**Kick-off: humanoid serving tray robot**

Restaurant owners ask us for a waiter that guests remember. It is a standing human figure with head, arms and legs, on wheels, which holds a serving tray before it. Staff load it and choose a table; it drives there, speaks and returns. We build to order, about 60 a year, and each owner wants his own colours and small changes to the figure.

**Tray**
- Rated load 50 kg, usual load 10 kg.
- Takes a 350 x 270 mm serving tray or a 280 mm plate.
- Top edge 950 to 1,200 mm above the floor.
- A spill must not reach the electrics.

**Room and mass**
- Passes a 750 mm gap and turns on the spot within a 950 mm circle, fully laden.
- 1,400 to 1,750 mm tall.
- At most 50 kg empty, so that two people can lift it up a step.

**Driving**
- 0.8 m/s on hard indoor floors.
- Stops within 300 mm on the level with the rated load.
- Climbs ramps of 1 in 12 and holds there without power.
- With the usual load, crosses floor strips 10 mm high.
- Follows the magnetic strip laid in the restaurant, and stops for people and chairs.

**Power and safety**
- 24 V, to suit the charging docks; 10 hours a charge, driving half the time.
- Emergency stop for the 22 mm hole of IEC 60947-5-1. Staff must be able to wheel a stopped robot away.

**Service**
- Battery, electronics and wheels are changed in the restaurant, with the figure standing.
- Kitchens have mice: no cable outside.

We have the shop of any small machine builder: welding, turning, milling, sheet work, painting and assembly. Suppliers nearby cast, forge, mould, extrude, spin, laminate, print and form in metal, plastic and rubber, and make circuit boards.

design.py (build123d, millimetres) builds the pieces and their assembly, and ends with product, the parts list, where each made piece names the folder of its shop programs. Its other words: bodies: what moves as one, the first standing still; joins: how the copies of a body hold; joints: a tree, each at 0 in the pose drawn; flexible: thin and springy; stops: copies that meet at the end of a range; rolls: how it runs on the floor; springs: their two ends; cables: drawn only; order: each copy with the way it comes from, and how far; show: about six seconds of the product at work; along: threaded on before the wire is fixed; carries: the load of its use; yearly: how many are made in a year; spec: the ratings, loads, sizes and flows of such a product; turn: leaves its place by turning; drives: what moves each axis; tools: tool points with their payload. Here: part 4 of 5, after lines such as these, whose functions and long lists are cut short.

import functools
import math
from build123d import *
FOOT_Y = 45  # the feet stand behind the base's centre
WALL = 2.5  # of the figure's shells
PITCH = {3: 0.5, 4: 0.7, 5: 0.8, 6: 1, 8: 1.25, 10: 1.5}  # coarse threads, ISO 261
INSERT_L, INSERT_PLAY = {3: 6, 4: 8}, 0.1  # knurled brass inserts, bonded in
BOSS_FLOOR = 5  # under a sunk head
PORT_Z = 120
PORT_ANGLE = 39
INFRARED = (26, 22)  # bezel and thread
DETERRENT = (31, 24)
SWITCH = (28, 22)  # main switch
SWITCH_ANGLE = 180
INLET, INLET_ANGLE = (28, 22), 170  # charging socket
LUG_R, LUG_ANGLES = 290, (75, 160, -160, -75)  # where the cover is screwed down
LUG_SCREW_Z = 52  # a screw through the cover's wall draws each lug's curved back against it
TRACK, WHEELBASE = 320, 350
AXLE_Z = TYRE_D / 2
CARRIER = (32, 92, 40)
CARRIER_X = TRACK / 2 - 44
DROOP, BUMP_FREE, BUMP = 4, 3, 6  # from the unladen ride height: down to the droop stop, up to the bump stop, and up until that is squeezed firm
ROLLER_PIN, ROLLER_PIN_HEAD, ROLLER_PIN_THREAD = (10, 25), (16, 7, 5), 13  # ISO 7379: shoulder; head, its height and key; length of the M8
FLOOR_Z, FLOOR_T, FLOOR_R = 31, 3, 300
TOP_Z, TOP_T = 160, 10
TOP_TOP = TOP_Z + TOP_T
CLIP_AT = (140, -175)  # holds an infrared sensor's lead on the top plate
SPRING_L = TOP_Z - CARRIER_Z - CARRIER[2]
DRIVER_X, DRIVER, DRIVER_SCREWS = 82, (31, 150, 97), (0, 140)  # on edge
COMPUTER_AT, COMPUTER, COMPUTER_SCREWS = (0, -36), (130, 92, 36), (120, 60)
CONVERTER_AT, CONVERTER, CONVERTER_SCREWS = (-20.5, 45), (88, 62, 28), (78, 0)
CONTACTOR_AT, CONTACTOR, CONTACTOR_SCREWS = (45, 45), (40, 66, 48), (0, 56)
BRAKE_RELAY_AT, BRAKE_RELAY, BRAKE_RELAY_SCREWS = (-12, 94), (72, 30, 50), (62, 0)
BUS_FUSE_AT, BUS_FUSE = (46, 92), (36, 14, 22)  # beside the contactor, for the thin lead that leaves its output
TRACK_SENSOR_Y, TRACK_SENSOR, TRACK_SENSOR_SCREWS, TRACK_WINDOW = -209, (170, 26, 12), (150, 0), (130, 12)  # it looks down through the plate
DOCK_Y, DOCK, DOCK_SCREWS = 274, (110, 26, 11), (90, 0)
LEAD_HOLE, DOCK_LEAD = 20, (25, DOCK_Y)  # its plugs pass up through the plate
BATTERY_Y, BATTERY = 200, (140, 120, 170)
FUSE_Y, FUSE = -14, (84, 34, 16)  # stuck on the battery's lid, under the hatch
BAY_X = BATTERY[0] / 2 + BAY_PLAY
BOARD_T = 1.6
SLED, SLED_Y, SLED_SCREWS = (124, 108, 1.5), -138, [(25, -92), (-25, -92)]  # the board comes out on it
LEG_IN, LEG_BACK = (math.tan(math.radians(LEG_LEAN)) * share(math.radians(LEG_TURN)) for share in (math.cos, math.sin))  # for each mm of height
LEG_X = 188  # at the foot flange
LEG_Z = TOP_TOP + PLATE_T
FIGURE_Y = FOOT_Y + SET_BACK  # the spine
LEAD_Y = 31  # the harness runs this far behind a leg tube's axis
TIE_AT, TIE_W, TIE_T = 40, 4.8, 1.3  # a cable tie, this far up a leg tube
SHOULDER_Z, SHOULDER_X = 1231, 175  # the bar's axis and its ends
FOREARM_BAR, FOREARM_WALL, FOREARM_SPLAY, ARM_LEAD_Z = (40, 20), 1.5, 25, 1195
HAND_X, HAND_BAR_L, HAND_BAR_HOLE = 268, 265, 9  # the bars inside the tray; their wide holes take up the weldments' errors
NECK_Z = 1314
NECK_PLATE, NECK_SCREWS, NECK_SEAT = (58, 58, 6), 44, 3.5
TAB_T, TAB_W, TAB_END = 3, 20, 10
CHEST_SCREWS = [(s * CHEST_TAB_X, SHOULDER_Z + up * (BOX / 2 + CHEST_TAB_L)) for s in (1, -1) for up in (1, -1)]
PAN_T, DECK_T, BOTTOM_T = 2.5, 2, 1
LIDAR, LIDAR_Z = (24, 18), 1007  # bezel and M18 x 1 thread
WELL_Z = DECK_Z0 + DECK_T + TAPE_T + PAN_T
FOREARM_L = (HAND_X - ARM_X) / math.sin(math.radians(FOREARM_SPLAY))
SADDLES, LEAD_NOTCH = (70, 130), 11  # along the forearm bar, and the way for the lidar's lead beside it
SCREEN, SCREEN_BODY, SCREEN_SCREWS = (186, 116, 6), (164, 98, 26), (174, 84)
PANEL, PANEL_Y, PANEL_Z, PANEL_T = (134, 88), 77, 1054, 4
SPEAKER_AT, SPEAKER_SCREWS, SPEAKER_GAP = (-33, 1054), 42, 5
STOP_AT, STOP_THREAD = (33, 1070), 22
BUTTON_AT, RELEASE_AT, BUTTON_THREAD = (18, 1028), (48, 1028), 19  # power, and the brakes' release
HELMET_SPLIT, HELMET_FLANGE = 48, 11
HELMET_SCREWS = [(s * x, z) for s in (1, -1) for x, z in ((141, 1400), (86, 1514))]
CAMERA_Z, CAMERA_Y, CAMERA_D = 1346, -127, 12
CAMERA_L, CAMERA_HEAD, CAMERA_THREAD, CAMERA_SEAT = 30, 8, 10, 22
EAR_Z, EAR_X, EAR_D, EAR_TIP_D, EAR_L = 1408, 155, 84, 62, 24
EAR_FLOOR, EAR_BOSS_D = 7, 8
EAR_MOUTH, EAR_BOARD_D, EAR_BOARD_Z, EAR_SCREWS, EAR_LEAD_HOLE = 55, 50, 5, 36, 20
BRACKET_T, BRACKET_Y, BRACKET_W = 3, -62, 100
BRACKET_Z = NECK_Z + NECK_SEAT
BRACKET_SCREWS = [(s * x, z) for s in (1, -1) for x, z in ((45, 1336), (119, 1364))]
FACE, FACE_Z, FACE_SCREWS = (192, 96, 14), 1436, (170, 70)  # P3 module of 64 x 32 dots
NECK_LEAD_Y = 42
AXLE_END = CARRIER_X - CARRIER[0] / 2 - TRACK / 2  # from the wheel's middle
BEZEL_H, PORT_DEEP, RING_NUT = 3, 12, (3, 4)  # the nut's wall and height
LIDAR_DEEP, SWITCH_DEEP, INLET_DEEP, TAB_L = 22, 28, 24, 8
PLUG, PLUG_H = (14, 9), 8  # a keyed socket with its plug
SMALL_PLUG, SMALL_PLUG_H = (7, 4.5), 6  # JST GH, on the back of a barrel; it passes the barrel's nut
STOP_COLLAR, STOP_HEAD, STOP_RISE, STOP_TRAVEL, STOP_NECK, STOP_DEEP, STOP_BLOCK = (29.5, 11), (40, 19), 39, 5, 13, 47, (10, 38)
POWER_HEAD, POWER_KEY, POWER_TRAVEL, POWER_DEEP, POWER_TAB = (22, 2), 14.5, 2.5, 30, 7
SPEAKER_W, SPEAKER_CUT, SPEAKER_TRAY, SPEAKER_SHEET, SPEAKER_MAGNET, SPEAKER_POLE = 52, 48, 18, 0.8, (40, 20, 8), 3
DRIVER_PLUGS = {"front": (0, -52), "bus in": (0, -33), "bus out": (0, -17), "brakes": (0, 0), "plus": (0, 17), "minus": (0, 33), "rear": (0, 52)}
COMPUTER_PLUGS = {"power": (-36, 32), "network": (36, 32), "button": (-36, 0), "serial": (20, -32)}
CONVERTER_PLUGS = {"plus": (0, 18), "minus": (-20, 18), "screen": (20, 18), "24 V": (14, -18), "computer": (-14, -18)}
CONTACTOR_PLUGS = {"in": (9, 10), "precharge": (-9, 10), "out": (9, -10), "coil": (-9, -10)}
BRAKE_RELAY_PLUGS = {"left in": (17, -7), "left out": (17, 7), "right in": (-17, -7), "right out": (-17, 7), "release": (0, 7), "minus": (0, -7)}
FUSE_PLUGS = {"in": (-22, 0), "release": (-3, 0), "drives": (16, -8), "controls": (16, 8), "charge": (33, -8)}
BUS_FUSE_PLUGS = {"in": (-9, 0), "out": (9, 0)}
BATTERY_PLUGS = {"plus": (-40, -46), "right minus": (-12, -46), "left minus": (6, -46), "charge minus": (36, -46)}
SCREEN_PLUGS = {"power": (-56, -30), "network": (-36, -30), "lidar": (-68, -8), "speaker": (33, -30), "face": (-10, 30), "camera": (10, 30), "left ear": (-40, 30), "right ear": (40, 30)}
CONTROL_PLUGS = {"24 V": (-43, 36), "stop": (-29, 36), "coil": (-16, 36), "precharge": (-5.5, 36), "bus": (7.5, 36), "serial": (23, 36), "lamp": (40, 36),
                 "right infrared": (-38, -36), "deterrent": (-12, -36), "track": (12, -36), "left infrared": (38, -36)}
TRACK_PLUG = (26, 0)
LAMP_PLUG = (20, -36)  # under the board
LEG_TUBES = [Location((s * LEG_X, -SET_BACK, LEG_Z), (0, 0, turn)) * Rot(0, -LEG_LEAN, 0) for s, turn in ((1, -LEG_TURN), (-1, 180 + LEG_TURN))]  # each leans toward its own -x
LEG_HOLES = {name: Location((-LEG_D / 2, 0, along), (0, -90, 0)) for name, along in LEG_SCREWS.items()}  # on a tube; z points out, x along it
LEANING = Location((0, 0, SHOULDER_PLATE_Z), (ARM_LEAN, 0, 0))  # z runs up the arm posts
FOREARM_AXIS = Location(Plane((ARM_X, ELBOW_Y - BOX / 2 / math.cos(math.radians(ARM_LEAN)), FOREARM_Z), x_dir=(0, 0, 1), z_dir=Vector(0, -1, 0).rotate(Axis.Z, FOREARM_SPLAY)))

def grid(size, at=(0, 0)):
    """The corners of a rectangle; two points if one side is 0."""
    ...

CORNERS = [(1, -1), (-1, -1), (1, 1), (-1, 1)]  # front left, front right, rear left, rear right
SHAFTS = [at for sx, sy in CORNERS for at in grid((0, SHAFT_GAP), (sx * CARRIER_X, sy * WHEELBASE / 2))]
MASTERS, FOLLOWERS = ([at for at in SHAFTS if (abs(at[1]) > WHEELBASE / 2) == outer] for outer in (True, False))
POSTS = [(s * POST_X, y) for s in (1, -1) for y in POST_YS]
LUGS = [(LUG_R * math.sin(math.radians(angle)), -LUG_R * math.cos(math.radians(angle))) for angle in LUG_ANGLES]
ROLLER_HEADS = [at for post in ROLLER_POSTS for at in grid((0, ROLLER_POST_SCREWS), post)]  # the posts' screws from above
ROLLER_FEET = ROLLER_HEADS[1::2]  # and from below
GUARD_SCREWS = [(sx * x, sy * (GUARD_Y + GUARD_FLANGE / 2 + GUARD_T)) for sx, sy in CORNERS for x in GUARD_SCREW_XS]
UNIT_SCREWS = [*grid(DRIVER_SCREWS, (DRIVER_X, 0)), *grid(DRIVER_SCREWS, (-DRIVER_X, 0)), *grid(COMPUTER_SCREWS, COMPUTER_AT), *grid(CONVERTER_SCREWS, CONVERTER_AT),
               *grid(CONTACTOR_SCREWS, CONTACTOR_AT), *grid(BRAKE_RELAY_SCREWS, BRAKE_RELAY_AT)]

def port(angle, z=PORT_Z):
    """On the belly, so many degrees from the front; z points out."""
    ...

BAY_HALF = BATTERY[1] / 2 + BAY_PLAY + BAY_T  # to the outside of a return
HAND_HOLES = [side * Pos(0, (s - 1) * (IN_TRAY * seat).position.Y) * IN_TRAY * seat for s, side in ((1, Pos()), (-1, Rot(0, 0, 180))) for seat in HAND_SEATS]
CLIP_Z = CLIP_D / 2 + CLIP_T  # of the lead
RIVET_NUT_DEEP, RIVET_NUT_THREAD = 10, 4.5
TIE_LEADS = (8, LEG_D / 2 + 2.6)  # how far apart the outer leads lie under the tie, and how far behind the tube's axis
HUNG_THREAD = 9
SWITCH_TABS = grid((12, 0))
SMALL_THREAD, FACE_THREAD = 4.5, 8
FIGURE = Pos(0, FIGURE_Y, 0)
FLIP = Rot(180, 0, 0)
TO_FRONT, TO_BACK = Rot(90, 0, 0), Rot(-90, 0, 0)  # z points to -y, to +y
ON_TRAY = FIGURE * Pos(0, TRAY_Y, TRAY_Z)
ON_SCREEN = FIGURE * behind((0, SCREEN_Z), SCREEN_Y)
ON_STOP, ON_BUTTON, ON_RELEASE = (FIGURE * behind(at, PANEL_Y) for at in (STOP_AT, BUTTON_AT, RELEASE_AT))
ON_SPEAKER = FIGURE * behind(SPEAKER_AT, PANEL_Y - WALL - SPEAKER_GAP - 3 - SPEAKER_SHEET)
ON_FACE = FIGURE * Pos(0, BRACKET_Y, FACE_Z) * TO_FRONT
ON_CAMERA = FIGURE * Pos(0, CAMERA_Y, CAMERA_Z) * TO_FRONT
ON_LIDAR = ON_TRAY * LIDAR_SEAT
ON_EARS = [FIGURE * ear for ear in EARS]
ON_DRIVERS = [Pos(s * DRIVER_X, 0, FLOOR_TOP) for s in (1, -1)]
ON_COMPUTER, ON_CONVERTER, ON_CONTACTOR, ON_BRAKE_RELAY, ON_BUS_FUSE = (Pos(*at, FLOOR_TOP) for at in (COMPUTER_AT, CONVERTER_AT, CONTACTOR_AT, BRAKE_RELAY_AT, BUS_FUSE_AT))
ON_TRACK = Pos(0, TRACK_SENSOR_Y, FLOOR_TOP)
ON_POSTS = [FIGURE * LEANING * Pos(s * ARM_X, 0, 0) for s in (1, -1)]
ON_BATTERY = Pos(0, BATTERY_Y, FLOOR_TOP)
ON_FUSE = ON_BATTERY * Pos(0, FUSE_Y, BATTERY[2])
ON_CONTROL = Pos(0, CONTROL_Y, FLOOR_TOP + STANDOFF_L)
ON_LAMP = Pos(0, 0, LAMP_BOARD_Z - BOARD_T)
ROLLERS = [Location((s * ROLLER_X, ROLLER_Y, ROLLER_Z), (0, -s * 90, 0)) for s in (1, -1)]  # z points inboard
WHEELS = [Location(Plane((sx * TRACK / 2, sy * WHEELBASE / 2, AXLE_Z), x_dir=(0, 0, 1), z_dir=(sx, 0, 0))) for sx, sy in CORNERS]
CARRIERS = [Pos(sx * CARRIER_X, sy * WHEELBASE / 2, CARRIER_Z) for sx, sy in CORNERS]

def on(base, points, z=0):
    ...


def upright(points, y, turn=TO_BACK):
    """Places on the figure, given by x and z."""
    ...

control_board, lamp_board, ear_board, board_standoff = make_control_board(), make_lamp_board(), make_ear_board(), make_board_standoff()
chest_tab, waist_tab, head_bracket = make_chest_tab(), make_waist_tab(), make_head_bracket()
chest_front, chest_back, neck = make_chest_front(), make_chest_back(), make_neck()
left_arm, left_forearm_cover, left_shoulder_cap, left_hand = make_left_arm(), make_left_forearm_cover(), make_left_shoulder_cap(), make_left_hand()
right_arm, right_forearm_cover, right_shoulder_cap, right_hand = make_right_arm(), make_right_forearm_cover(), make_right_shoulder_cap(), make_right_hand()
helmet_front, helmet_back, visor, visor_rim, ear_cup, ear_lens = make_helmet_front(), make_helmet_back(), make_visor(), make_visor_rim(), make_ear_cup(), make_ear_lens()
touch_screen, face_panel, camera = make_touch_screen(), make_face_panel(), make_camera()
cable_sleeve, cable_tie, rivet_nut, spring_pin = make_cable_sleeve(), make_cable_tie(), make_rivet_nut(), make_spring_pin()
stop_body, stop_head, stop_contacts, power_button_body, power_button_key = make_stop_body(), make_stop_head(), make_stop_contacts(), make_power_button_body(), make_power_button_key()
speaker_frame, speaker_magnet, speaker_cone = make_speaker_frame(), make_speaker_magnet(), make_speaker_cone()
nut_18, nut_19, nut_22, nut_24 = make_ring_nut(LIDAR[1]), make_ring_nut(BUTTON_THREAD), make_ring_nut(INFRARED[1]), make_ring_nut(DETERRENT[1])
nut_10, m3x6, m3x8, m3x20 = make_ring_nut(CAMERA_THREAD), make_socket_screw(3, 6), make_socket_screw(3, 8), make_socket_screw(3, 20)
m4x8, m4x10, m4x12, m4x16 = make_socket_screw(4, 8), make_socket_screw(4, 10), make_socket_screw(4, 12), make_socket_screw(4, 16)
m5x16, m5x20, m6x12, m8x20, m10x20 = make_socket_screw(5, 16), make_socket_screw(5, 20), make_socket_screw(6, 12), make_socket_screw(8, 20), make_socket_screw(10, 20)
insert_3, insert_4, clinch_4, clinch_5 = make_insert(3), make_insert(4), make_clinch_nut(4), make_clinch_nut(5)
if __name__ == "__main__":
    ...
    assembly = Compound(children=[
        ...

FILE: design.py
        FIGURE * chest_front,  # Chest front-1
        FIGURE * chest_back,  # Chest back-1
        *[at * insert_4 for at in upright(CHEST_SCREWS, -TAB_T / 2)],  # Chest insert
        *[at * m4x16 for at in upright(CHEST_SCREWS, TAB_T / 2 + BOSS_FLOOR)],  # Chest screw
        FIGURE * neck,  # Neck-1
        FIGURE * left_arm,  # Left arm-1
        FIGURE * left_forearm_cover,  # Left forearm cover-1
        FIGURE * left_shoulder_cap,  # Left shoulder cap-1
        FIGURE * left_hand,  # Left hand-1
        FIGURE * right_arm,  # Right arm-1
        FIGURE * right_forearm_cover,  # Right forearm cover-1
        FIGURE * right_shoulder_cap,  # Right shoulder cap-1
        FIGURE * right_hand,  # Right hand-1
        *[ON_TRAY * at * FLIP * insert_4 for at in HAND_HOLES],  # Hand insert
        *[ON_TRAY * at * Pos(0, 0, -PAN_T) * FLIP * m4x10 for at in HAND_HOLES],  # Hand screw with nylon patch

        ON_SCREEN * touch_screen,  # Touch screen-1
        *[at * FLIP * m3x6 for at in on(ON_SCREEN, grid(SCREEN_SCREWS), -WALL)],  # Screen screw
        ON_STOP * stop_body,  # Emergency stop body-1
        ON_STOP * stop_head,  # Emergency stop head-1
        ON_STOP * Pos(0, 0, -PANEL_T) * nut_22,  # Emergency stop nut-1
        ON_STOP * stop_contacts,  # Emergency stop contacts-1
        ON_BUTTON * power_button_body,  # Power button body-1
        ON_BUTTON * power_button_key,  # Power button key-1
        ON_BUTTON * Pos(0, 0, -PANEL_T) * nut_19,  # Power button nut-1
        ON_RELEASE * power_button_body,  # Release button body-1
        ON_RELEASE * power_button_key,  # Release button key-1
        ON_RELEASE * Pos(0, 0, -PANEL_T) * nut_19,  # Release button nut-1
        ON_SPEAKER * speaker_frame,  # Speaker frame-1
        ON_SPEAKER * speaker_magnet,  # Speaker magnet-1
        ON_SPEAKER * speaker_cone,  # Speaker cone-1
        *[at * FLIP * insert_3 for at in on(ON_SPEAKER, grid((SPEAKER_SCREWS, SPEAKER_SCREWS)), SPEAKER_SHEET)],  # Speaker insert
        *[at * FLIP * m3x6 for at in on(ON_SPEAKER, grid((SPEAKER_SCREWS, SPEAKER_SCREWS)))],  # Speaker screw

        FIGURE * head_bracket,  # Head bracket-1
        *[at * m5x16 for at in on(FIGURE, grid((NECK_SCREWS, NECK_SCREWS)), BRACKET_Z + BRACKET_T)],  # Neck screw with thread lock
        FIGURE * Pos(0, BRACKET_Y + BRACKET_T, CAMERA_Z) * TO_BACK * cable_sleeve,  # Cable sleeve-1
        ON_FACE * face_panel,  # Face panel-1
        *[at * FLIP * m3x8 for at in on(ON_FACE, grid(FACE_SCREWS), -BRACKET_T)],  # Face screw
        FIGURE * helmet_front,  # Helmet front-1
        *[at * insert_4 for at in upright(BRACKET_SCREWS, BRACKET_Y)],  # Bracket insert
        *[at * m4x10 for at in upright(BRACKET_SCREWS, BRACKET_Y + BRACKET_T)],  # Bracket screw
        FIGURE * helmet_back,  # Helmet back-1
        *[at * insert_4 for at in upright(HELMET_SCREWS, HELMET_SPLIT)],  # Helmet insert
        *[at * m4x16 for at in upright(HELMET_SCREWS, HELMET_SPLIT + BOSS_FLOOR + TAB_T)],  # Helmet screw
        FIGURE * visor_rim,  # Visor rim-1
        FIGURE * visor,  # Visor-1
        ON_CAMERA * camera,  # Camera-1
        ON_CAMERA * Pos(0, 0, -CAMERA_SEAT) * nut_10,  # Camera nut-1
        *[at * ear_cup for at in ON_EARS],  # Ear cup
        *[at * Pos(0, 0, EAR_BOARD_Z) * ear_board for at in ON_EARS],  # Ear board
        *[at * FLIP * insert_3 for ear in ON_EARS for at in on(ear, grid((EAR_SCREWS, 0)), EAR_BOARD_Z + BOARD_T)],  # Ear insert
        *[at * FLIP * m3x20 for ear in ON_EARS for at in on(ear, grid((EAR_SCREWS, 0)), -EAR_FLOOR)],  # Ear screw
        *[at * Pos(0, 0, EAR_L) * ear_lens for at in ON_EARS],  # Ear lens
    ])


# ---------------------------------------------------------------- wiring

def lead(d, finish, *corners, first="frame"):
    """A cable that runs straight from corner to corner, and round each on an arc."""
    points = [Vector(c) for c in corners]
    ways = [(b - a).normalized() for a, b in zip(points, points[1:])]
    turns = [0, *(math.tan(math.radians(u.get_angle(v)) / 2) for u, v in zip(ways, ways[1:])), 0]
    room = [(b - a).length / max(s + t, 0.01) for a, b, s, t in zip(points, points[1:], turns, turns[1:])]
    through = [(points[0], ways[0])]
    for k in range(1, len(points) - 1):
        back = turns[k] * min(5 * d, room[k - 1], room[k])
        through += [(points[k] - ways[k - 1] * back, ways[k - 1]), (points[k] + ways[k] * back, ways[k])]
    through.append((points[-1], ways[-1]))
    through = [p for k, p in enumerate(through) if k == 0 or (p[0] - through[k - 1][0]).length > 0.5]
    return {"d": d, "finish": finish, "through": [[first if k == 0 else "frame", [round(v, 2) for v in p], [round(v, 3) for v in way]] for k, (p, way) in enumerate(through)]}


def point(base, x=0, y=0, z=0):
    return (base * Pos(x, y, z)).position


def socket(base, size, places, name):
    return point(base, *places[name], size[2] + PLUG_H)


def rise(end, z):
    """An end, and the corner over or under it."""
    return [end, Vector(end.X, end.Y, z)]


def hop(a, b, z, *between):
    """From one upright socket to another, by way of the height z."""
    return [*rise(a, z), *[(x, y, z) for x, y in between], *rise(b, z)[::-1]]


def figure(*corners):
    return [Vector(c) + Vector(0, FIGURE_Y, 0) for c in corners]


def up_leg(side, lane, low, high):
    """From the height low in the base, behind a driver, under the cable tie, and behind a leg tube to the height high. lane: -1, 0 or 1, from inboard."""
    across, tied, tie_z, back = 2 + 5 * lane, lane * TIE_LEADS[0] / 2, LEG_Z + TIE_AT, LEAD_Y - 1
    corners = [(LEG_Z, across, back), (tie_z - 12, tied, TIE_LEADS[1]), (tie_z + 12, tied, TIE_LEADS[1]), (tie_z + 60, across, back), (high, across, back)]
    return [(side * (LEG_X + across), FOOT_Y + back, low), *[(side * (LEG_X + off - (z - LEG_Z) * LEG_IN), FOOT_Y + y + (z - LEG_Z) * LEG_BACK, z) for z, off, y in corners]]


def driver(k, name):
    return socket(ON_DRIVERS[k], DRIVER, DRIVER_PLUGS, name)


def computer(name):
    return socket(ON_COMPUTER, COMPUTER, COMPUTER_PLUGS, name)


def supply(name):
    return socket(ON_CONVERTER, CONVERTER, CONVERTER_PLUGS, name)


def relay(name):
    return socket(ON_CONTACTOR, CONTACTOR, CONTACTOR_PLUGS, name)


def brakes(name):
    return socket(ON_BRAKE_RELAY, BRAKE_RELAY, BRAKE_RELAY_PLUGS, name)


def bus_fuse(name):
    return socket(ON_BUS_FUSE, BUS_FUSE, BUS_FUSE_PLUGS, name)


def fuse(name):
    return socket(ON_FUSE, FUSE, FUSE_PLUGS, name)


def pack(name):
    return socket(ON_BATTERY, BATTERY, BATTERY_PLUGS, name)


def control(name):
    return point(ON_CONTROL, *CONTROL_PLUGS[name], BOARD_T)


def screen(name, out=18):
    """From a socket of the touch screen, straight out."""
    return [point(ON_SCREEN, *SCREEN_PLUGS[name], -SCREEN_BODY[2] - PLUG_H - z) for z in (0, out)]


def motor_lead(k):
    """Out of the hollow axle, with a loop for the suspension, to the driver of its side."""
    (sx, sy), end = CORNERS[k], driver(k % 2, "front" if k < 2 else "rear")
    x = sx * (CARRIER_X - CARRIER[0] / 2 - 19)
    return lead(6, "black rubber", point(WHEELS[k], z=AXLE_END), (x, sy * WHEELBASE / 2, AXLE_Z), (x, sy * 95, AXLE_Z), (x, sy * 95, 165), *rise(end, 165)[::-1], first=f"{NAMES[k]} carrier")


def brake_leads(k, side):
    """From a driver to the brake relay, and from there to the brakes' cores, which part from the motors' leads at their plugs."""
    return [lead(4, "grey plastic", *hop(driver(k, "brakes"), brakes(f"{side} in"), 182)),
            *[lead(3, "black plastic", *hop(brakes(f"{side} out"), driver(k, wheel) + Vector(10 * k - 5, 0, 0), z)) for wheel, z in (("front", 196), ("rear", 190))]]


def inlet_lead(x, finish):
    """From a tab of the charging socket down to the dock contacts."""
    tab, bend = (point(port(INLET_ANGLE), x, 0, -INLET_DEEP - out) for out in (0, 14))
    return lead(3, finish, tab, bend, bend - Vector(0, 0, 25), *rise(point(Pos(*DOCK_LEAD, FLOOR_Z), -x / 2, 6), 60)[::-1])


def infrared_lead(side, name):
    """Up from the sensor's plug, over the wheel and through its clip on the top plate, then down to the control board. It has no spare length."""
    at, plug, z = port(side * PORT_ANGLE), -PORT_DEEP - SMALL_PLUG_H / 2, TOP_TOP + CLIP_Z
    start, (x, y) = point(at, 0, SMALL_PLUG[1] / 2, plug), CLIP_AT
    return lead(3, "grey plastic", *rise(start, PORT_Z + 25), (side * (x + 30), y, z), (side * x / 2, y, z), (side * x / 2, y, PORT_Z), *rise(control(name), PORT_Z)[::-1])


def lidar_lead():
    """Down inside the left arm's shell, beside the bars, and along the front of the tray's deck."""
    beside = FOREARM_BAR[1] / 2 + LEAD_NOTCH / 2
    end = point(ON_LIDAR, SMALL_PLUG[0] / 2, 0, -LIDAR_DEEP - SMALL_PLUG_H / 2)
    return lead(3, "grey plastic", *screen("lidar", 24), *figure((120, 0, 1176), (150, 0, ARM_LEAD_Z), (SHOULDER_X + 2, 0, ARM_LEAD_Z)),
                point(ON_POSTS[0], -22, -16, -60), point(ON_POSTS[0], -16, -22, -150), *[point(FIGURE * FOREARM_AXIS, 0, beside, along) for along in (SADDLES[0] / 2, FOREARM_L + 3)],
                (HAND_X - beside, end.Y, end.Z), end)


def to_button(place, at, z):
    """Behind the spine at the height z, and up to a button's tabs."""
    return [*figure((-40, 28, z), (at[0], 28, z), (at[0], 27, at[1])), point(place, z=-POWER_DEEP - POWER_TAB)]


def up_neck(name, x, z):
    """From the touch screen through the neck's slot, to the height z in the helmet."""
    start = screen(name, 14)
    return [*start, Vector(start[1].X, start[1].Y, SHOULDER_Z + 14), *figure((x, NECK_LEAD_Y - 2, NECK_Z - 36), (x, NECK_LEAD_Y - 2, z))]


def ear_lead(k, name):
    side = 1 - 2 * k
    return lead(4, "grey plastic", *up_neck(name, side * 14, 1350), *figure((side * 100, 0, EAR_Z)), point(ON_EARS[k], z=EAR_BOARD_Z))


NAMES = ["front left", "front right", "rear left", "rear right"]
SWITCH_ENDS = [point(port(SWITCH_ANGLE), x, 0, -SWITCH_DEEP) for x, _ in SWITCH_TABS]
BEHIND_BAY, BESIDE_BAY = BATTERY_Y + BAY_HALF + 7, BAY_X + 11
CABLES = [
    lead(6, "red plastic", *hop(pack("plus"), fuse("in"), 247)),
    lead(6, "red plastic", *rise(fuse("drives"), 247), (24, 98, 247), (24, 98, 130), *rise(relay("in"), 130)[::-1]),
    lead(3, "red plastic", *rise(fuse("controls"), 240), (46, 185, 240), (46, 142, 240), (BESIDE_BAY, 140, 240), (BESIDE_BAY, 140, PORT_Z), (BESIDE_BAY, BEHIND_BAY, PORT_Z),
         (SWITCH_ENDS[0].X, BEHIND_BAY, PORT_Z), SWITCH_ENDS[0]),
    lead(3, "red plastic", SWITCH_ENDS[1], (SWITCH_ENDS[1].X, BEHIND_BAY, PORT_Z), (-BESIDE_BAY, BEHIND_BAY, PORT_Z), (-BESIDE_BAY, 125, 106), *rise(supply("plus"), 106)[::-1]),
    lead(4, "red plastic", *hop(relay("precharge"), bus_fuse("in"), 106)),
    lead(3, "red plastic", *hop(bus_fuse("out"), control("precharge"), 110, (62, 70), (62, -60))),
    lead(5, "red plastic", *hop(relay("out"), driver(0, "plus"), 160)),
    lead(5, "red plastic", *hop(relay("out"), driver(1, "plus"), 172)),
    lead(5, "black plastic", *rise(pack("left minus"), 230), (6, 80, 230), *rise(driver(0, "minus"), 210)[::-1]),
    lead(5, "black plastic", *rise(pack("right minus"), 230), (-12, 80, 230), *rise(driver(1, "minus"), 210)[::-1]),
    lead(3, "black plastic", *hop(driver(1, "minus"), supply("minus"), 152)),
    lead(5, "black plastic", *rise(point(Pos(*DOCK_LEAD, FLOOR_Z)), 55), (BESIDE_BAY + 7, BEHIND_BAY, 80), (BESIDE_BAY + 7, 250, 135), (BESIDE_BAY + 7, 146, 135), (BESIDE_BAY + 7, 146, 232),
         (56, 144, 232), *rise(pack("charge minus"), 232)[::-1]),
    lead(3, "red plastic", *hop(pack("charge minus") - Vector(5, 0, 0), fuse("charge"), 240)),  # the charging lead's plus core, which parts from its minus at the plug
    *[inlet_lead(x, finish) for (x, _), finish in zip(SWITCH_TABS, ("red plastic", "black plastic"))],
    *[motor_lead(k) for k in range(4)],
    *brake_leads(0, "left"),
    *brake_leads(1, "right"),
    lead(3, "red plastic", *rise(fuse("release"), 240), (-3, 101, 240), (-3, 101, 140), *rise(brakes("release") + Vector(4, 0, 0), 115)[::-1]),
    lead(3, "black plastic", *hop(brakes("minus"), supply("minus"), 112)),
    lead(4, "black plastic", *hop(supply("24 V"), control("24 V"), 100)),
    lead(4, "black plastic", *hop(supply("computer"), computer("power"), 94)),
    lead(4, "grey plastic", *rise(control("lamp"), 190), *rise(point(ON_LAMP, *LAMP_PLUG), 190)[::-1]),
    lead(3, "black plastic", *hop(control("coil"), relay("coil"), 118)),
    lead(3, "grey plastic", *hop(control("bus"), driver(0, "bus in"), 152)),
    lead(3, "grey plastic", *hop(driver(0, "bus out"), driver(1, "bus in"), 158)),
    lead(3, "grey plastic", *hop(control("serial"), computer("serial"), 96)),
    infrared_lead(1, "left infrared"),
    infrared_lead(-1, "right infrared"),
    lead(3, "grey plastic", point(port(0), z=-PORT_DEEP - SMALL_PLUG_H), point(port(0), z=-PORT_DEEP - 30), *rise(control("deterrent"), PORT_Z)[::-1]),
    lead(4, "grey plastic", *hop(point(ON_TRACK, *TRACK_PLUG, TRACK_SENSOR[2] + PLUG_H), control("track"), 75)),
    lead(4, "black plastic", *rise(supply("screen"), 118), (40, 75, 118), *up_leg(1, 1, 118, 985), *figure((56, 45, 1105)), *screen("power", 22)[::-1]),
    lead(5, "blue plastic", *rise(computer("network"), 140), (26, 75, 140), *up_leg(1, -1, 140, 975), *figure((66, 24, 1010), (60, 20, 1110), (36, 40, 1135)), *screen("network", 27)[::-1]),
    lead(4, "yellow plastic", *rise(control("stop"), 120), (-29, 75, 120), *up_leg(-1, 1, 120, 995), *figure((-50, 22, 1012), (20, 21, 1012), (38, 21, 1030)),
         point(ON_STOP, -STOP_BLOCK[0] / 2, -STOP_BLOCK[1] / 2 - 14, 8 - STOP_DEEP), point(ON_STOP, -STOP_BLOCK[0] / 2, -STOP_BLOCK[1] / 2, 8 - STOP_DEEP)),
    lead(4, "grey plastic", *rise(computer("button"), 132), (-32, 75, 132), *up_leg(-1, 0, 132, 985), *to_button(ON_BUTTON, BUTTON_AT, 1002)),
    lead(4, "red plastic", *rise(brakes("release"), 142), (-12, 75, 142), *up_leg(-1, -1, 142, 975), *to_button(ON_RELEASE, RELEASE_AT, 996)),
    lead(3, "black plastic", *screen("speaker", 19), point(ON_SPEAKER, 0, SPEAKER_CUT / 2 - 1, -SPEAKER_TRAY - 0.5)),
    lead(4, "grey plastic", *up_neck("face", 5, FACE_Z), point(ON_FACE, z=-30), point(ON_FACE, z=-PLUG_H)),
    lead(3, "grey plastic", *up_neck("camera", -5, CAMERA_Z), point(ON_CAMERA, z=-CAMERA_L - 60), point(ON_CAMERA, z=-CAMERA_L - SMALL_PLUG_H)),
    ear_lead(0, "left ear"),
    ear_lead(1, "right ear"),
    lidar_lead(),
]


# ---------------------------------------------------------------- product

GOLD, WHITE, LILAC, FRAME = "#b8945c paint", "#eee8e6 paint", "#c8c4ec plastic", "dark grey paint"
STEEL, SHEET, PLATE = "mild steel S235", "aluminium 5052-H32", "aluminium 6061-T6"
HUB_MOTOR = "5.5 inch brushless hub servo motor 24 V 100 W, 10 N m peak, with spring-applied brake 4 N m (0.5 N m in the rear two, which are marked), 1024-line encoder and solid tyre"
ROLLER_WHEEL = "polyamide wheel 75 x 20 on two sealed ball bearings 6900-2RS, bore 10, hub 24 long, 100 kg"
STOP_BUTTON = "emergency stop button for a 22 mm hole, mushroom head, 2 NC 10 A, with fixing ring"
POWER_BUTTON = "latching power button for a 19 mm hole, 5 A, with fixing ring"
RELEASE_BUTTON = "momentary push button for a 19 mm hole, 1 NO 5 A, with fixing ring"
CHARGING_SOCKET = "panel charging socket M22 x 1, 2 poles, 36 V 10 A, with nut"
SPEAKER = "2 inch loudspeaker 4 ohm 5 W"

INFRARED_SENSOR = "infrared obstacle sensor M22 x 1, 5 V, with nut"
RODENT_DETERRENT = "ultrasonic range sensor and rodent deterrent M24 x 1, 60 degree beam, RS485, 24 V 1 W, with nut"
MAIN_SWITCH = "key switch M22 x 1, 36 V 5 A, with nut"
CAMERA = "USB barrel camera M10 x 1, 5 V, with nut"
LIDAR_SENSOR = "solid-state wide-angle lidar sensor M18 x 1, field 100 x 75 degrees, USB, 5 V, with nut"


def made(names, material, finish):
    return {name: {"folder": name.lower().replace(" ", "_"), "material": material, "finish": finish} for name in names}


def standard(size, names):
    return {name: {"bought": size} for name in names}


def unit(name, material, finish, grams, *threads):
    return {"bought": name, "material": material, "finish": finish, "grams": grams, **({"threads": list(threads)} if threads else {})}


def thread(male, d, pitch, z0, z1, at=(0, 0)):
    return {"male": male, "d": d, "pitch": pitch, "from": [*at, z0], "to": [*at, z1]}


def ring_nut(name, d, pitch=1):
    return unit(name, "pa6", "black plastic", 2, thread(False, d, pitch, 0, -RING_NUT[1]))


def inserts(d, names):
    return {name: unit(f"glue-in brass threaded bush M{d} x {INSERT_L[d]}, {d + 1} across, for resin prints", "brass", "brass", 0.1 * d, thread(False, d, PITCH[d], 0, -INSERT_L[d])) for name in names}


def each(name, count, start=0):
    return [f"{name}-{start + k + 1}" for k in range(count)]


def locked(*names):
    return [f"{name} screw with thread lock" for name in names]


def screws(name, count, start=0):
    return each(*locked(name), count, start)


def handed(*names):
    return [f"{side} {name}" for name in names for side in ("Left", "Right")]


def joined(how, copies, *to):
    """Shares the copies out evenly among the pieces that they are joined to."""
    return [[copy, to[k * len(to) // len(copies)], how] for k, copy in enumerate(copies)]


def put(copies, way=None, travel=None):
    step = {"put": [copies] if isinstance(copies, str) else copies}
    return {**step, "from": [round(v, 4) for v in way], "travel": travel} if way else step


def moved(copy, *path):
    return {"put": [copy], "path": [[round(v, 2) for v in move] for move in path]}


def group(name, *steps):
    return {"group": name, "steps": list(steps)}


def out_of(place, sign=1):
    return tuple(Plane(place).z_dir * sign)


ABOVE, BELOW, AHEAD, BEHIND = (0, 0, 1), (0, 0, -1), (0, -1, 0), (0, 1, 0)
OUTWARD = [(1, 0, 0), (-1, 0, 0)]
INWARD = OUTWARD[::-1]
HANDS = ["Left", "Right"]
FOREARMS = ["Left forearm bar-1", "Right forearm bar-1"]
GASKETS = ["Left foot gasket-1", "Right foot gasket-1", "Hatch gasket-1", "Lamp gasket-1"]
UNIT_NUTS = each("Unit nut", len(UNIT_SCREWS + SLED_SCREWS))
SPRINGS = each("Front suspension spring", 4) + each("Rear suspension spring", 4)


def carrier_parts(k):
    return [f"Wheel carrier-{k + 1}", f"Axle cap-{k + 1}", f"Hub motor stator-{k + 1}", f"Hub brake-{k + 1}", *each("Upper bush", 2, 2 * k), *each("Lower bush", 2, 2 * k),
            *screws("Axle cap", 4, 4 * k), *each("Hub bearing inner ring", 2, 2 * k)]


def wheel_parts(k):
    return [f"Hub motor rotor-{k + 1}", f"Tyre-{k + 1}", *each("Hub bearing outer ring", 2, 2 * k)]


def corner_steps(k):
    return group(f"{NAMES[k]} corner", put(f"Wheel carrier-{k + 1}"), put(each("Upper bush", 2, 2 * k), ABOVE, 20), put(each("Lower bush", 2, 2 * k), BELOW, 20),
                 put([f"Hub motor stator-{k + 1}", f"Hub brake-{k + 1}", *each("Hub bearing inner ring", 2, 2 * k), *wheel_parts(k)], BELOW, 100),
                 put(f"Axle cap-{k + 1}", BELOW, 20), put(screws("Axle cap", 4, 4 * k), BELOW, 25))


def roller_steps(k):
    name = f"{HANDS[k]} roller"
    return [group(name, put(f"Roller post-{k + 1}"), put([f"Anti-tip roller-{k + 1}", f"Roller bearing inner ring-{k + 1}"], INWARD[k], 20), put(screws("Roller", 1, k), INWARD[k], 45)), put(f"@{name}", ABOVE, 40)]


def through_lamp(copy, aside):
    """From its place on the bottom plate over its neighbours, aside, and up through the lamp's opening."""
    return moved(copy, (0, 0, 62), (*aside, 0), (0, 0, 180))


def port_steps(body, nut, angle):
    return [put(body, out_of(port(angle)), 40), put(nut, out_of(port(angle), -1), 35)]


def leg_steps(k):
    """Two foot screws hold the leg, and stay loose until the hip plate has set its place."""
    along, shells = out_of(LEG_TUBES[k]), zip(LEG_HOLES.items(), (780, 660, 410, 310), each("Leg shell screw with nylon patch", 4, 4 * k))
    return [group(f"{HANDS[k]} leg frame", put(f"Foot flange-{k + 1}"), put(f"Leg tube-{k + 1}", ABOVE, 20), put(f"Leg cap-{k + 1}", ABOVE, 20)),
            put(f"@{HANDS[k]} leg frame", ABOVE, 150), put(screws("Foot", 2, 4 * k), BELOW, 160), put(f"Cable tie-{k + 1}", along, 760),
            *[step for (name, hole), travel, screw in shells for step in (put(f"{HANDS[k]} {name}-1", along, travel), put(screw, out_of(LEG_TUBES[k] * hole), 60))]]


def arm_steps(k):
    name, up, back = f"{HANDS[k]} arm", Plane(LEANING).z_dir, Plane(LEANING).y_dir
    return [group(name, put(f"Arm post-{k + 1}"), put(f"Arm plate-{k + 1}", INWARD[k], 20), put(f"{HANDS[k]} forearm bar-1", AHEAD, 20), put(f"Hand bar-{k + 1}", AHEAD, 20),
                  put(f"Rivet nut-{k + 1}", back, 15), moved(f"{name}-1", (0, 0, 22), back * -5, up * 122, Vector(INWARD[k]) * 9 + back * 5.5, up * 160), put(f"{HANDS[k]} forearm cover-1", BELOW, 60)),
            moved(f"@{name}", (0, 0, -30), Vector(OUTWARD[k]) * 300), put(each("Arm pin", 2, 2 * k), OUTWARD[k], 60), put(screws("Arm", 4, 4 * k), OUTWARD[k], 60),
            put(f"{HANDS[k]} shoulder cap-1", ABOVE, 100), put(f"Shoulder cap screw-{k + 1}", back, 60)]


def lug_steps(k):
    name, outside = f"lug {k + 1}", out_of(port(LUG_ANGLES[k], LUG_SCREW_Z))
    return [group(name, put(f"Cover lug-{k + 1}"), put(f"Lug insert-{k + 1}", BELOW, 20), put(f"Wall insert-{k + 1}", outside, 20)),
            moved(f"@{name}", Vector(LUGS[k]) / -10, (0, 0, -60)), put(screws("Lug", 1, k), outside, 20)]


def hand_steps(k):
    name, seat = f"{HANDS[k]} hand", HAND_HOLES[2 * k]
    return [group(name, put(f"{name}-1"), put(each("Hand insert", 2, 2 * k), out_of(seat, -1), 20)), put(f"@{name}", out_of(seat), 40), put(each("Hand screw with nylon patch", 2, 2 * k), out_of(seat, -1), 30)]


def ear_steps(k):
    return [put(f"Ear board-{k + 1}", OUTWARD[k], 30), put(f"@{HANDS[k]} ear", OUTWARD[k], 30), put(each("Ear screw", 2, 2 * k), INWARD[k], 40)]


def ear_group(k):
    return group(f"{HANDS[k]} ear", put(f"Ear cup-{k + 1}"), put(each("Ear insert", 2, 2 * k), INWARD[k], 20), put(f"Ear lens-{k + 1}", OUTWARD[k], 15))


product = {
    "name": "Humanoid serving tray robot",
    "yearly": 60,
    "pieces": {
        **made(["Base cover"], "PA6", GOLD),
        **made(["Battery hatch", "Lamp ring", *handed("foot", "knee", "shoulder cap"), "Pelvis front", "Pelvis back", "Chest front", "Chest back", "Helmet front", "Helmet back", "Ear cup"], "resin", GOLD),
        **made([*handed("shin", "thigh", "arm", "forearm cover", "hand"), "Waist front", "Waist back", "Neck", "Visor rim"], "resin", WHITE),
        **made(["Cover lug"], "PA12", "white plastic"),
        **made(["Lamp dome", "Ear lens"], "acrylic", LILAC),
        **made(["Visor"], "acrylic", "#141416 plastic"),
        **made(["Tray pan"], "ABS", "#eee8e6 plastic"),
        **made(["Tray bottom"], SHEET, WHITE),
        **made(["Bottom plate", "Board sled", "Bay side", *handed("wheel guard"), "Head bracket", "Tray deck"], SHEET, "aluminium"),
        **made(["Top plate", "Hexagon post", "Roller post", "Wheel carrier", "Axle cap"], PLATE, "aluminium"),
        **made(["Spring shaft"], "hardened shaft steel", "steel"),
        **made(["Front suspension spring"], "spring steel", "steel"),
        **made(["Rear suspension spring"], "spring steel", "blackened steel"),  # to tell it from the front one
        **made(["Bump sleeve"], "acetal (POM)", "black plastic"),
        **made(["Bump stop", "Droop stop"], "rubber", "black rubber"),
        **made(["Foot flange", "Leg tube", "Leg cap", "Hip plate", "Hip beam", "Spine", "Shoulder bar", "Shoulder plate", "Neck post", "Neck plate", "Chest tab", "Waist tab",
                "Arm plate", "Arm post", *handed("forearm bar"), "Hand bar"], STEEL, FRAME),
        **made(["Control board"], "FR4", "green plastic"),
        **made(["Lamp board", "Ear board"], "FR4", "white plastic"),
        "Hub motor stator": unit(HUB_MOTOR, "steel", "steel", 930),
        "Hub motor rotor": unit(HUB_MOTOR, "aluminium", "dark grey paint", 665),
        "Hub brake": unit(HUB_MOTOR, "steel", "steel", 520),
        "Tyre": unit(HUB_MOTOR, "rubber", "black rubber", 230),
        "Hub bearing inner ring": unit(HUB_MOTOR, "steel", "steel", 14),
        "Hub bearing outer ring": unit(HUB_MOTOR, "steel", "steel", 25),
        **{name: unit("flanged composite bush 12 x 14 x 12, flange 20", "mild steel strip with sintered bronze and PTFE lining", "tin-plated steel", 4.88) for name in ("Upper bush", "Lower bush")},
        "Battery": unit("lithium-ion battery pack 24 V 40 Ah, 60 A, with protection board (BMS) and thermistor", "ABS", "blue plastic", 4600),
        "Motor driver": unit("dual-channel hub servo motor driver 24 V, 2 x 15 A, RS485, with enable input and two brake outputs", "aluminium", "black paint", 400),
        "Navigation computer": unit("fanless navigation computer 12 V 10 W with Wi-Fi and inertial sensor", "aluminium", "aluminium", 380),
        "Converter": unit("DC-DC converter 24 V to 12 V 5 A, short-circuit proof", "aluminium", "aluminium", 180),
        "Contactor": unit("DC contactor 80 A, normally open, coil 24 V 3 W", "pa6", "black plastic", 180),
        "Brake relay": unit("relay with 4 changeover contacts 5 A, coil 24 V 1 W, on a flanged socket with suppressors", "pa6", "black plastic", 70),
        "Bus fuse holder": unit("fuse holder with blade fuse 2 A, 32 V, and terminals for 4 mm2, on a self-adhesive foam pad", "pa6", "black plastic", 10),
        "Charging socket": unit(CHARGING_SOCKET, "pa6", "black plastic", 14, thread(True, INLET[1], 1, 0, TAB_L - INLET_DEEP)),
        "Charging socket nut": ring_nut(CHARGING_SOCKET, INLET[1]),
        "Anti-tip roller": unit(ROLLER_WHEEL, "pa6", "black plastic", 68),
        "Roller bearing inner ring": unit(ROLLER_WHEEL, "steel", "steel", 14),
        "Battery pad": unit("self-adhesive EPDM foam pad 20 x 10", "foam", "black foam", 0.4),
        **{name: unit("self-adhesive closed-cell EPDM foam strip 5 x 3, from the roll", "foam", "black foam", 1.2) for name in [*handed("foot gasket"), "Hatch gasket", "Lamp gasket"]},
        "Fuse holder": unit("four-way fuse holder with MIDI fuse 60 A and blade fuses 5 A, 3 A and 15 A, 32 V, on a self-adhesive foam pad", "pa6", "black plastic", 72),
        "Track sensor": unit("magnetic track sensor 24 V 1 W, 16 Hall elements", "aluminium", "black paint", 110, *[thread(False, 4, PITCH[4], 0, HUNG_THREAD, at) for at in grid(TRACK_SENSOR_SCREWS)]),
        "Dock contacts": unit("charging dock contact block, 2 poles, with blocking diode and 10 A fuse", "pa6", "black plastic", 70, *[thread(False, 4, PITCH[4], 0, -HUNG_THREAD, at) for at in grid(DOCK_SCREWS)]),
        "Infrared sensor": unit(INFRARED_SENSOR, "ABS", "black plastic", 12, thread(True, INFRARED[1], 1, 0, -PORT_DEEP)),
        "Infrared sensor nut": ring_nut(INFRARED_SENSOR, INFRARED[1]),
        "Rodent deterrent": unit(RODENT_DETERRENT, "ABS", "black plastic", 14, thread(True, DETERRENT[1], 1, 0, -PORT_DEEP)),
        "Rodent deterrent nut": ring_nut(RODENT_DETERRENT, DETERRENT[1]),
        "Main switch": unit(MAIN_SWITCH, "pa6", "black plastic", 30, thread(True, SWITCH[1], 1, 0, TAB_L - SWITCH_DEEP)),
        "Main switch nut": ring_nut(MAIN_SWITCH, SWITCH[1]),
        "Lidar": unit(LIDAR_SENSOR, "aluminium", "#d8d2d0 paint", 25, thread(True, LIDAR[1], 1, 0, -LIDAR_DEEP)),
        "Lidar nut": ring_nut(LIDAR_SENSOR, LIDAR[1]),
        "Touch screen": unit("7 inch touch panel computer 12 V 8 W, with USB ports, two microphone inputs, two lamp outputs and 5 W audio amplifier", "ABS", "black plastic", 450, *[thread(False, 3, PITCH[3], 0, SMALL_THREAD, at) for at in grid(SCREEN_SCREWS)]),
        "Face panel": unit("dot-matrix display module P3, 64 x 32 RGB lamps, 5 V 6 W, with USB controller", "PC", "black plastic", 160, *[thread(False, 3, PITCH[3], 0, FACE_THREAD, at) for at in grid(FACE_SCREWS)]),
        "Camera": unit(CAMERA, "aluminium", "black paint", 8, thread(True, CAMERA_THREAD, 1, -CAMERA_HEAD, -CAMERA_L)),
        "Camera nut": ring_nut(CAMERA, CAMERA_THREAD),
        "Emergency stop body": unit(STOP_BUTTON, "pa6", "black plastic", 14, thread(True, STOP_THREAD, 1.5, 0, -STOP_NECK)),
        "Emergency stop head": unit(STOP_BUTTON, "pa6", "red plastic", 14),
        "Emergency stop nut": ring_nut(STOP_BUTTON, STOP_THREAD, 1.5),
        "Emergency stop contacts": unit(STOP_BUTTON, "pa6", "grey plastic", 28),
        "Power button body": unit(POWER_BUTTON, "stainless steel 304", "stainless steel", 21.6, thread(True, BUTTON_THREAD, 1, 0, -16)),
        "Power button key": unit(POWER_BUTTON, "stainless steel 304", "stainless steel", 3.6),
        "Power button nut": ring_nut(POWER_BUTTON, BUTTON_THREAD),
        "Release button body": unit(RELEASE_BUTTON, "stainless steel 304", "stainless steel", 21.6, thread(True, BUTTON_THREAD, 1, 0, -16)),
        "Release button key": unit(RELEASE_BUTTON, "stainless steel 304", "stainless steel", 3.6),
        "Release button nut": ring_nut(RELEASE_BUTTON, BUTTON_THREAD),
        "Speaker frame": unit(SPEAKER, "zinc steel", "zinc steel", 45),
        "Speaker magnet": unit(SPEAKER, "hard ferrite", "black ferrite", 60),
        "Speaker cone": {**unit(SPEAKER, "paper", "black paper", 1.4), "flexible": True},
        "Roller screw with thread lock": unit("socket shoulder screw ISO 7379, 10 x 25, M8, class 12.9", "steel", "blackened steel", 29, thread(True, 8, PITCH[8], 0, -ROLLER_PIN_THREAD)),
        **standard("ISO4762 M3x6", ["Control board screw", "Lamp board screw", "Screen screw", "Speaker screw"]),
        **standard("ISO4762 M3x8", ["Face screw"]),
        **standard("ISO4762 M3x20", ["Ear screw"]),
        **standard("ISO4762 M4x8", locked("Unit", "Sled", "Bay", "Guard")),
        **standard("ISO4762 M4x10", ["Underside screw", "Bracket screw", "Hand screw with nylon patch", "Leg shell screw with nylon patch", *locked("Track sensor", "Hatch", "Clip")]),  # no liquid lock on ABS or resin
        **standard("ISO4762 M4x12", locked("Cover")),
        **standard("ISO4762 M4x16", ["Pelvis screw", "Waist screw", "Chest screw", "Helmet screw", "Shoulder cap screw"]),  # on resin, every M4 is tightened to 0.4 N m
        **standard("ISO4762 M5x16", locked("Neck")),
        **standard("ISO4762 M5x20", locked("Axle cap")),  # tightened to 2 N m
        **standard("ISO4762 M6x12", locked("Arm")),
        **{f"{name} screw with thread lock": unit(f"hex flange bolt M6 x {length}, class 8.8, zinc plated, DIN 6921", "steel, class 8.8", "zinc steel", grams, thread(True, 6, PITCH[6], 0, -length))
           for name, length, grams in (("Bottom", 12, 7.5), ("Top", 20, 8.9))},  # tightened to 4 N m
        **standard("ISO4762 M8x20", locked("Foot")),
        **standard("ISO4762 M10x20", locked("Hip")),
        "Hip washer": unit("heavy washer DIN 7349 M10, 25 x 4, zinc steel", "mild steel", "zinc steel", 12.7),
        **standard("ISO7380 M4x10", locked("Lug")),
        **standard("ISO7380 M4x16", ["Lamp screw with nylon patch"]),
        **standard("ISO7380 M5x50", locked("Tray")),  # tightened to 2 N m
        **standard("INSERT M4x8", ["Lug insert", "Wall insert"]),
        "Cover washer": unit("large or penny washer M4, 16 x 1.2, zinc steel", "mild steel", "zinc steel", 1.76),
        "Tray washer": unit("large or penny washer ISO7093 M5, 15 x 1, zinc steel", "mild steel", "zinc steel", 1.21),
        "Arm pin": unit("slotted spring pin ISO 8752 4 x 16, heavy duty, 11.24 kN", "spring steel", "oiled spring steel", 0.933),
        **inserts(3, ["Lamp insert", "Speaker insert", "Ear insert"]),
        **inserts(4, ["Hand insert", "Pelvis insert", "Waist insert", "Chest insert", "Bracket insert", "Helmet insert"]),
        **standard("CLINCH M4", ["Unit nut", "Bay nut", "Hatch nut"]),
        **standard("CLINCH M5", ["Tray nut"]),
        **standard("STANDOFF M3x12", ["Board standoff"]),
        **{name: unit("blind rivet nut M4, flat head, sheet 0.5-3, steel", "zinc steel", "zinc steel", 1.38, thread(False, 4, PITCH[4], RIVET_NUT_THREAD - RIVET_NUT_DEEP, -RIVET_NUT_DEEP))
           for name in ("Rivet nut", "Deck rivet nut")},
        "Lead clip": {**unit("nylon P-clip 3 mm, 10 wide, M4, black", "pa6", "black plastic", 0.5), "flexible": True},
        "Cable tie": unit("nylon cable tie, 200 long and 4.8 wide, drawn round a tube and its leads", "pa66", "natural white nylon", 1.45),
        "Lamp tape": unit("double-sided acrylic foam tape 6 x 1, from the roll", "acrylic foam", "white rubber", 3.5),
        "Tray tape": unit("double-sided acrylic foam tape 19 x 1, from the roll", "acrylic foam", "white rubber", 6.5),
        "Cable sleeve": unit("flanged nylon cable bush for a 16 mm hole, 9 long", "pa6", "black plastic", 0.8),
        "Tray foot": {"bought": "FOOT 10x3", "finish": "white rubber"},
    },
    "bodies": {
        "frame": [],
        **{f"{name} carrier": carrier_parts(k) for k, name in enumerate(NAMES)},
        **{f"{name} wheel": wheel_parts(k) for k, name in enumerate(NAMES)},
        **{f"{side.lower()} roller": [f"Anti-tip roller-{k + 1}"] for k, side in enumerate(HANDS)},
        "stop head": ["Emergency stop head-1"],
        "power key": ["Power button key-1"],
        "release key": ["Release button key-1"],
    },
    "joins": [
        *joined("press", UNIT_NUTS + each("Bay nut", 4), "Bottom plate-1"),
        *joined("press", each("Board standoff", 4), "Board sled-1"),
        *joined("crimp", each("Rivet nut", 2), *each("Arm post", 2)),  # set with a rivet tool
        *joined("crimp", each("Deck rivet nut", 2), "Base cover-1"),
        *joined("tie", each("Cable tie", 2), *each("Leg tube", 2)),
        *joined("glue", each("Battery pad", 2), "Battery hatch-1"),
        *joined("glue", ["Fuse holder-1"], "Battery-1"),
        *joined("glue", ["Bus fuse holder-1"], "Bottom plate-1"),
        *joined("press", each("Hatch nut", 2), *each("Bay side", 2)),
        *joined("press", each("Tray nut", 4), "Tray deck-1"),
        *joined("press", each("Arm pin", 4), *each("Shoulder plate", 2)),
        *joined("press", each("Upper bush", 8), *each("Wheel carrier", 4)),
        *joined("press", each("Lower bush", 8), *each("Wheel carrier", 4)),
        *joined("press", each("Bump stop", 8), *each("Spring shaft", 8)),  # both rubber stops are stretched on by hand
        *joined("press", each("Droop stop", 8), *each("Spring shaft", 8)),
        *joined("press", each("Lug insert", 4), *each("Cover lug", 4)),  # heat-set
        *joined("press", each("Wall insert", 4), *each("Cover lug", 4)),
        *joined("glue", each("Lamp insert", 4), "Lamp ring-1"),
        *joined("glue", each("Pelvis insert", 2), "Pelvis front-1"),
        *joined("glue", each("Hand insert", 4), "Left hand-1", "Right hand-1"),
        *joined("glue", each("Waist insert", 4), "Waist front-1"),
        *joined("glue", each("Speaker insert", 4), "Waist back-1"),
        *joined("glue", each("Chest insert", 4), "Chest front-1"),
        *joined("glue", each("Bracket insert", 4) + each("Helmet insert", 4), "Helmet front-1"),
        *joined("glue", each("Ear insert", 4), *each("Ear cup", 2)),
        *joined("glue", ["Cable sleeve-1"], "Head bracket-1"),
        *joined("weld", each("Foot flange", 2), *each("Leg tube", 2)),
        *joined("weld", each("Leg cap", 2), *each("Leg tube", 2)),
        *joined("weld", ["Hip plate-1", "Spine-1", *each("Waist tab", 2, 4)], "Hip beam-1"),
        *joined("weld", each("Waist tab", 4), "Spine-1"),
        *joined("weld", ["Spine-1", "Neck post-1", *each("Shoulder plate", 2), *each("Chest tab", 4)], "Shoulder bar-1"),
        *joined("weld", ["Neck plate-1"], "Neck post-1"),
        *joined("weld", each("Arm plate", 2), *each("Arm post", 2)),
        *joined("weld", FOREARMS, *each("Arm post", 2)),
        *joined("weld", each("Hand bar", 2), *FOREARMS),
        *joined("glue", GASKETS, "Base cover-1"),
        *joined("glue", ["Lamp ring-1", "Lamp dome-1"], "Lamp tape-1"),  # self-adhesive
        *joined("glue", ["Left arm-1", "Right arm-1"], *FOREARMS),
        *joined("glue", ["Left forearm cover-1", "Right forearm cover-1"], "Left arm-1", "Right arm-1"),
        *[[tape, to, "glue"] for tape in each("Tray tape", 3) for to in ("Tray deck-1", "Tray pan-1")],
        *joined("glue", each("Tray foot", 4), "Tray bottom-1"),
        *joined("glue", ["Visor rim-1"], "Helmet front-1"),
        *joined("glue", ["Visor-1"], "Visor rim-1"),
        *joined("glue", each("Ear lens", 2), *each("Ear cup", 2)),
    ],
    "joints": [
        *[{"name": f"{name} suspension", "type": "slide", "on": "frame", "moves": f"{name} carrier", "at": list(CARRIERS[k].position), "axis": [0, 0, 1], "range": [-DROOP, BUMP]}
          for k, name in enumerate(NAMES)],  # a wheel droops only where the floor falls away under it
        *[{"name": f"{name} wheel", "type": "hinge", "on": f"{name} carrier", "moves": f"{name} wheel", "at": list(WHEELS[k].position), "axis": [1, 0, 0]} for k, name in enumerate(NAMES)],
        *[{"name": f"{side.lower()} roller", "type": "hinge", "on": "frame", "moves": f"{side.lower()} roller", "at": list(ROLLERS[k].position), "axis": [1, 0, 0]} for k, side in enumerate(HANDS)],
        {"name": "emergency stop", "type": "slide", "on": "frame", "moves": "stop head", "at": list(ON_STOP.position), "axis": list(AHEAD), "range": [0, STOP_TRAVEL]},
        {"name": "power button", "type": "slide", "on": "frame", "moves": "power key", "at": list(ON_BUTTON.position), "axis": list(AHEAD), "range": [0, POWER_TRAVEL]},
        {"name": "release button", "type": "slide", "on": "frame", "moves": "release key", "at": list(ON_RELEASE.position), "axis": list(AHEAD), "range": [0, POWER_TRAVEL]},
    ],
    "stops": [stop for k, name in enumerate(NAMES) for stop in (
        {"joint": f"{name} suspension", "at": -DROOP, "between": [f"Lower bush-{2 * k + 1}", f"Droop stop-{2 * k + 1}"]},
        {"joint": f"{name} suspension", "at": BUMP_FREE, "between": [f"Upper bush-{2 * k + 1}", f"Bump stop-{2 * k + 1}"]})],
    "springs": [{"copy": SPRINGS[k], "from": ["frame", [x, y, TOP_Z]], "to": [f"{NAMES[k // 2]} carrier", [x, y, TOP_Z - SPRING_L]]} for k, (x, y) in enumerate(SHAFTS)],
    "drives": [{"joint": f"{name} wheel", "by": [f"Hub motor stator-{k + 1}", f"Hub motor rotor-{k + 1}"], "rated": 3.5, "peak": 10, "speed": 660, "brake": True} for k, name in enumerate(NAMES)],
    "rolls": {"along": list(AHEAD), "wheels": [[f"{name} wheel", f"Tyre-{k + 1}"] for k, name in enumerate(NAMES)]},
    "tools": [{"on": "Tray pan-1", "at": list(point(ON_TRAY, z=WELL_Z)), "payload_kg": 50}],
    "carries": [{"on": ["Tray pan-1"], "newtons": 490}],
    # Rails:
    #   24 V, 60 A: battery, fuse and contactor in 10 mm2 wire, then 30 A to each driver, with its own return, in 6 mm2.
    #   24 V, 8 A: the dock contacts, or a charger at the socket beside the main switch, charge the battery through the dock block's diode and 10 A fuse, the fourth fuse (15 A) and the protection board, in 1.5 mm2.
    #   24 V, 5 A: battery, second fuse, main switch and converter in 1.5 mm2; from the converter's input terminals to the control board's 10 A plug (JST VH) in 1 mm2.
    #   24 V, 3 A: battery, third fuse, release button and brake relay, in 0.5 mm2.
    #   12 V, 5 A: converter to navigation computer, and up the left leg to the touch screen.
    #   5 V, 0.5 A: the control board's own, for its controller and the infrared sensors. 5 V, 2 A: the touch screen's, for what hangs on it.
    # Motors: each driver feeds the two hub motors of its side with 15 A at most; one lead through each axle has the phases, brake, Hall sensors and encoder.
    # Drivers: RS485 and the enable line from the control board, left then right. Each lifts its motors' brakes (24 V, 0.45 A each), through the brake relay's closed contacts, only while it is enabled and driving.
    #   At each start both front motors first push with 3.5 N m against their closed brakes; if a wheel turns, the robot refuses to drive.
    # Stop: both of the button's closed contacts run down the right leg. One feeds the contactor's coil and the precharge, the other the drivers' enable line; the control board switches each of the three too.
    #   With the button pressed, the main switch off or the battery cut out, the four brakes fall. The front two alone give 114 N at the floor, against 81 N for the laden robot on a ramp of 1 in 12.
    #   All four slow it at 1.3 m/s2 at most, and the drivers are set to brake no wheel harder than its own brake does; it would tip over the rollers at 1.9 m/s2, or at 1.6 with the load high and forward.
    # Release: while the button on the back is held, the brake relay takes the brakes from the drivers and feeds them from the battery, whatever the main switch, the stop button and the controllers do.
    #   The robot parks with a tenth of its charge left, so that it can still be wheeled away.
    # Precharge: a transistor on the control board fills the drivers' capacitors through a resettable fuse and a resistor, for 0.5 s at most. The board reads their voltage, closes the contactor
    #   only once it has risen, and refuses to start if it stays up after a stop. The lead (0.25 mm2) has a 2 A fuse at the contactor, on a tail of 4 mm2.
    # The lamp's lead, and those on the back shells, have 150 of spare length to unplug them by, which isn't drawn
    # Control board: both infrared sensors, by RS485 the track sensor and the ultrasonic ranger that also deters rodents, the lamp's red, green and blue at 24 V, and a serial lead to the navigation computer.
    #   Each pin-out has a plug of its own. JST XH: coil 2 pins, precharge 3, lamp 4, stop 5. JST PH: infrared 3, track sensor and ranger 4, drivers' bus 5, serial 6.
    # Navigation computer: power button down the right leg, network up the left leg to the touch screen.
    # Touch screen: speaker, and by USB the face panel, the camera, and through the left arm the lidar; both ears' lamps and microphones.
    "cables": CABLES,
    "order": [
        put("Bottom plate-1"), put(UNIT_NUTS + each("Bay nut", 4), BELOW, 10),
        put(each("Spring shaft", 8) + each("Hexagon post", 4), ABOVE, 20), *roller_steps(0), *roller_steps(1), put(screws("Bottom", len(MASTERS + POSTS + ROLLER_FEET)), BELOW, 20),
        put("Track sensor-1", ABOVE, 20), put(screws("Track sensor", 2), BELOW, 20), put("Dock contacts-1", BELOW, 20), put(each("Underside screw", 2), ABOVE, 20),
        put(each("Droop stop", 8), ABOVE, 135),
        *[step for k, name in enumerate(NAMES) for step in (corner_steps(k), put(f"@{name} corner", ABOVE, 170))],
        put(screws("Bottom", len(FOLLOWERS), len(MASTERS + POSTS + ROLLER_FEET)), BELOW, 20),  # only now that the carriers have set these shafts
        put(each("Bump stop", 8), ABOVE, 55), put(each("Bump sleeve", 8), ABOVE, 55), put(SPRINGS, ABOVE, 65),
        *[step for k in range(2) for step in (group(f"bay side {k + 1}", put(f"Bay side-{k + 1}"), put(f"Hatch nut-{k + 1}", BELOW, 10)), put(f"@bay side {k + 1}", ABOVE, 135))],
        put(screws("Bay", 4), ABOVE, 180),
        group("top plate", put("Top plate-1"), put(each("Left wheel guard", 2) + each("Right wheel guard", 2), BELOW, 20), put(screws("Guard", len(GUARD_SCREWS)), BELOW, 130),
              put(each("Lead clip", 2), ABOVE, 10), put(screws("Clip", 2), ABOVE, 20)),
        put("@top plate", ABOVE, 170), put(screws("Top", len(SHAFTS + POSTS + ROLLER_HEADS)), ABOVE, 30),
        group("cover", put("Base cover-1"), *[step for k in range(len(LUGS)) for step in lug_steps(k)], put(GASKETS + each("Deck rivet nut", 2), ABOVE, 50),
              *port_steps("Infrared sensor-1", "Infrared sensor nut-1", PORT_ANGLE), *port_steps("Infrared sensor-2", "Infrared sensor nut-2", -PORT_ANGLE),
              *port_steps("Rodent deterrent-1", "Rodent deterrent nut-1", 0), *port_steps("Main switch-1", "Main switch nut-1", SWITCH_ANGLE),
              *port_steps("Charging socket-1", "Charging socket nut-1", INLET_ANGLE)),
        put("@cover", ABOVE, 220), put(each("Cover washer", 4), BELOW, 20), put(screws("Cover", 4), BELOW, 20),
        *leg_steps(0), *leg_steps(1),
        group("torso frame", put("Hip plate-1"), put("Hip beam-1", ABOVE, 20), put("Spine-1", ABOVE, 20), put("Shoulder bar-1", ABOVE, 20), put("Neck post-1", ABOVE, 20), put("Neck plate-1", ABOVE, 20),
              *[put(f"Shoulder plate-{k + 1}", OUTWARD[k], 20) for k in range(2)], put(each("Chest tab", 4) + each("Waist tab", 4), AHEAD, 30), put(each("Waist tab", 2, 4), BELOW, 20)),
        put("@torso frame", ABOVE, 60), *[moved(copy, (0, 0, 60), (0, -450, 0)) for copy in each("Hip washer", 2) + screws("Hip", 2)],
        put(screws("Foot", 2, 2) + screws("Foot", 2, 6), BELOW, 160),  # now all eight are tightened, and then the hip screws
        group("pelvis front", put("Pelvis front-1"), put(each("Pelvis insert", 2), BEHIND, 20)), put("@pelvis front", AHEAD, 110), put("Pelvis back-1", BEHIND, 110), put(each("Pelvis screw", 2), BEHIND, 110),
        group("waist front", put("Waist front-1"), put(each("Waist insert", 4), BEHIND, 20)), put("@waist front", AHEAD, 110),
        group("waist back", put("Waist back-1"), put(each("Speaker insert", 4), AHEAD, 20), put(["Speaker frame-1", "Speaker magnet-1", "Speaker cone-1"], AHEAD, 80), put(each("Speaker screw", 4), AHEAD, 80),
              put(["Emergency stop body-1", "Emergency stop head-1"], BEHIND, 25), put("Emergency stop nut-1", AHEAD, 80), put("Emergency stop contacts-1", AHEAD, 80),
              put(["Power button body-1", "Power button key-1"], BEHIND, 50), put("Power button nut-1", AHEAD, 80),
              put(["Release button body-1", "Release button key-1"], BEHIND, 50), put("Release button nut-1", AHEAD, 80)),
        put("@waist back", BEHIND, 110), put(each("Waist screw", 4), BEHIND, 100),
        group("chest front", put("Chest front-1"), put(each("Chest insert", 4), BEHIND, 20)), put("@chest front", AHEAD, 130),
        *arm_steps(0), *arm_steps(1),
        group("tray deck", put("Tray deck-1"), put(each("Tray nut", 4) + each("Tray tape", 3), ABOVE, 10)),
        group("tray", put("Tray pan-1"), put("Lidar-1", out_of(ON_LIDAR), 50), put("Lidar nut-1", out_of(ON_LIDAR, -1), 40), *hand_steps(0), *hand_steps(1), put("@tray deck", BELOW, 90)),
        moved("@tray", (0, 0, 10), (0, -270, 0)),
        group("tray bottom", put("Tray bottom-1"), put(each("Tray foot", 4), BELOW, 10)),
        put("@tray bottom", BELOW, 40), put(each("Tray washer", 4), BELOW, 30), put(screws("Tray", 4), BELOW, 80),
        put("Neck-1", ABOVE, 70),
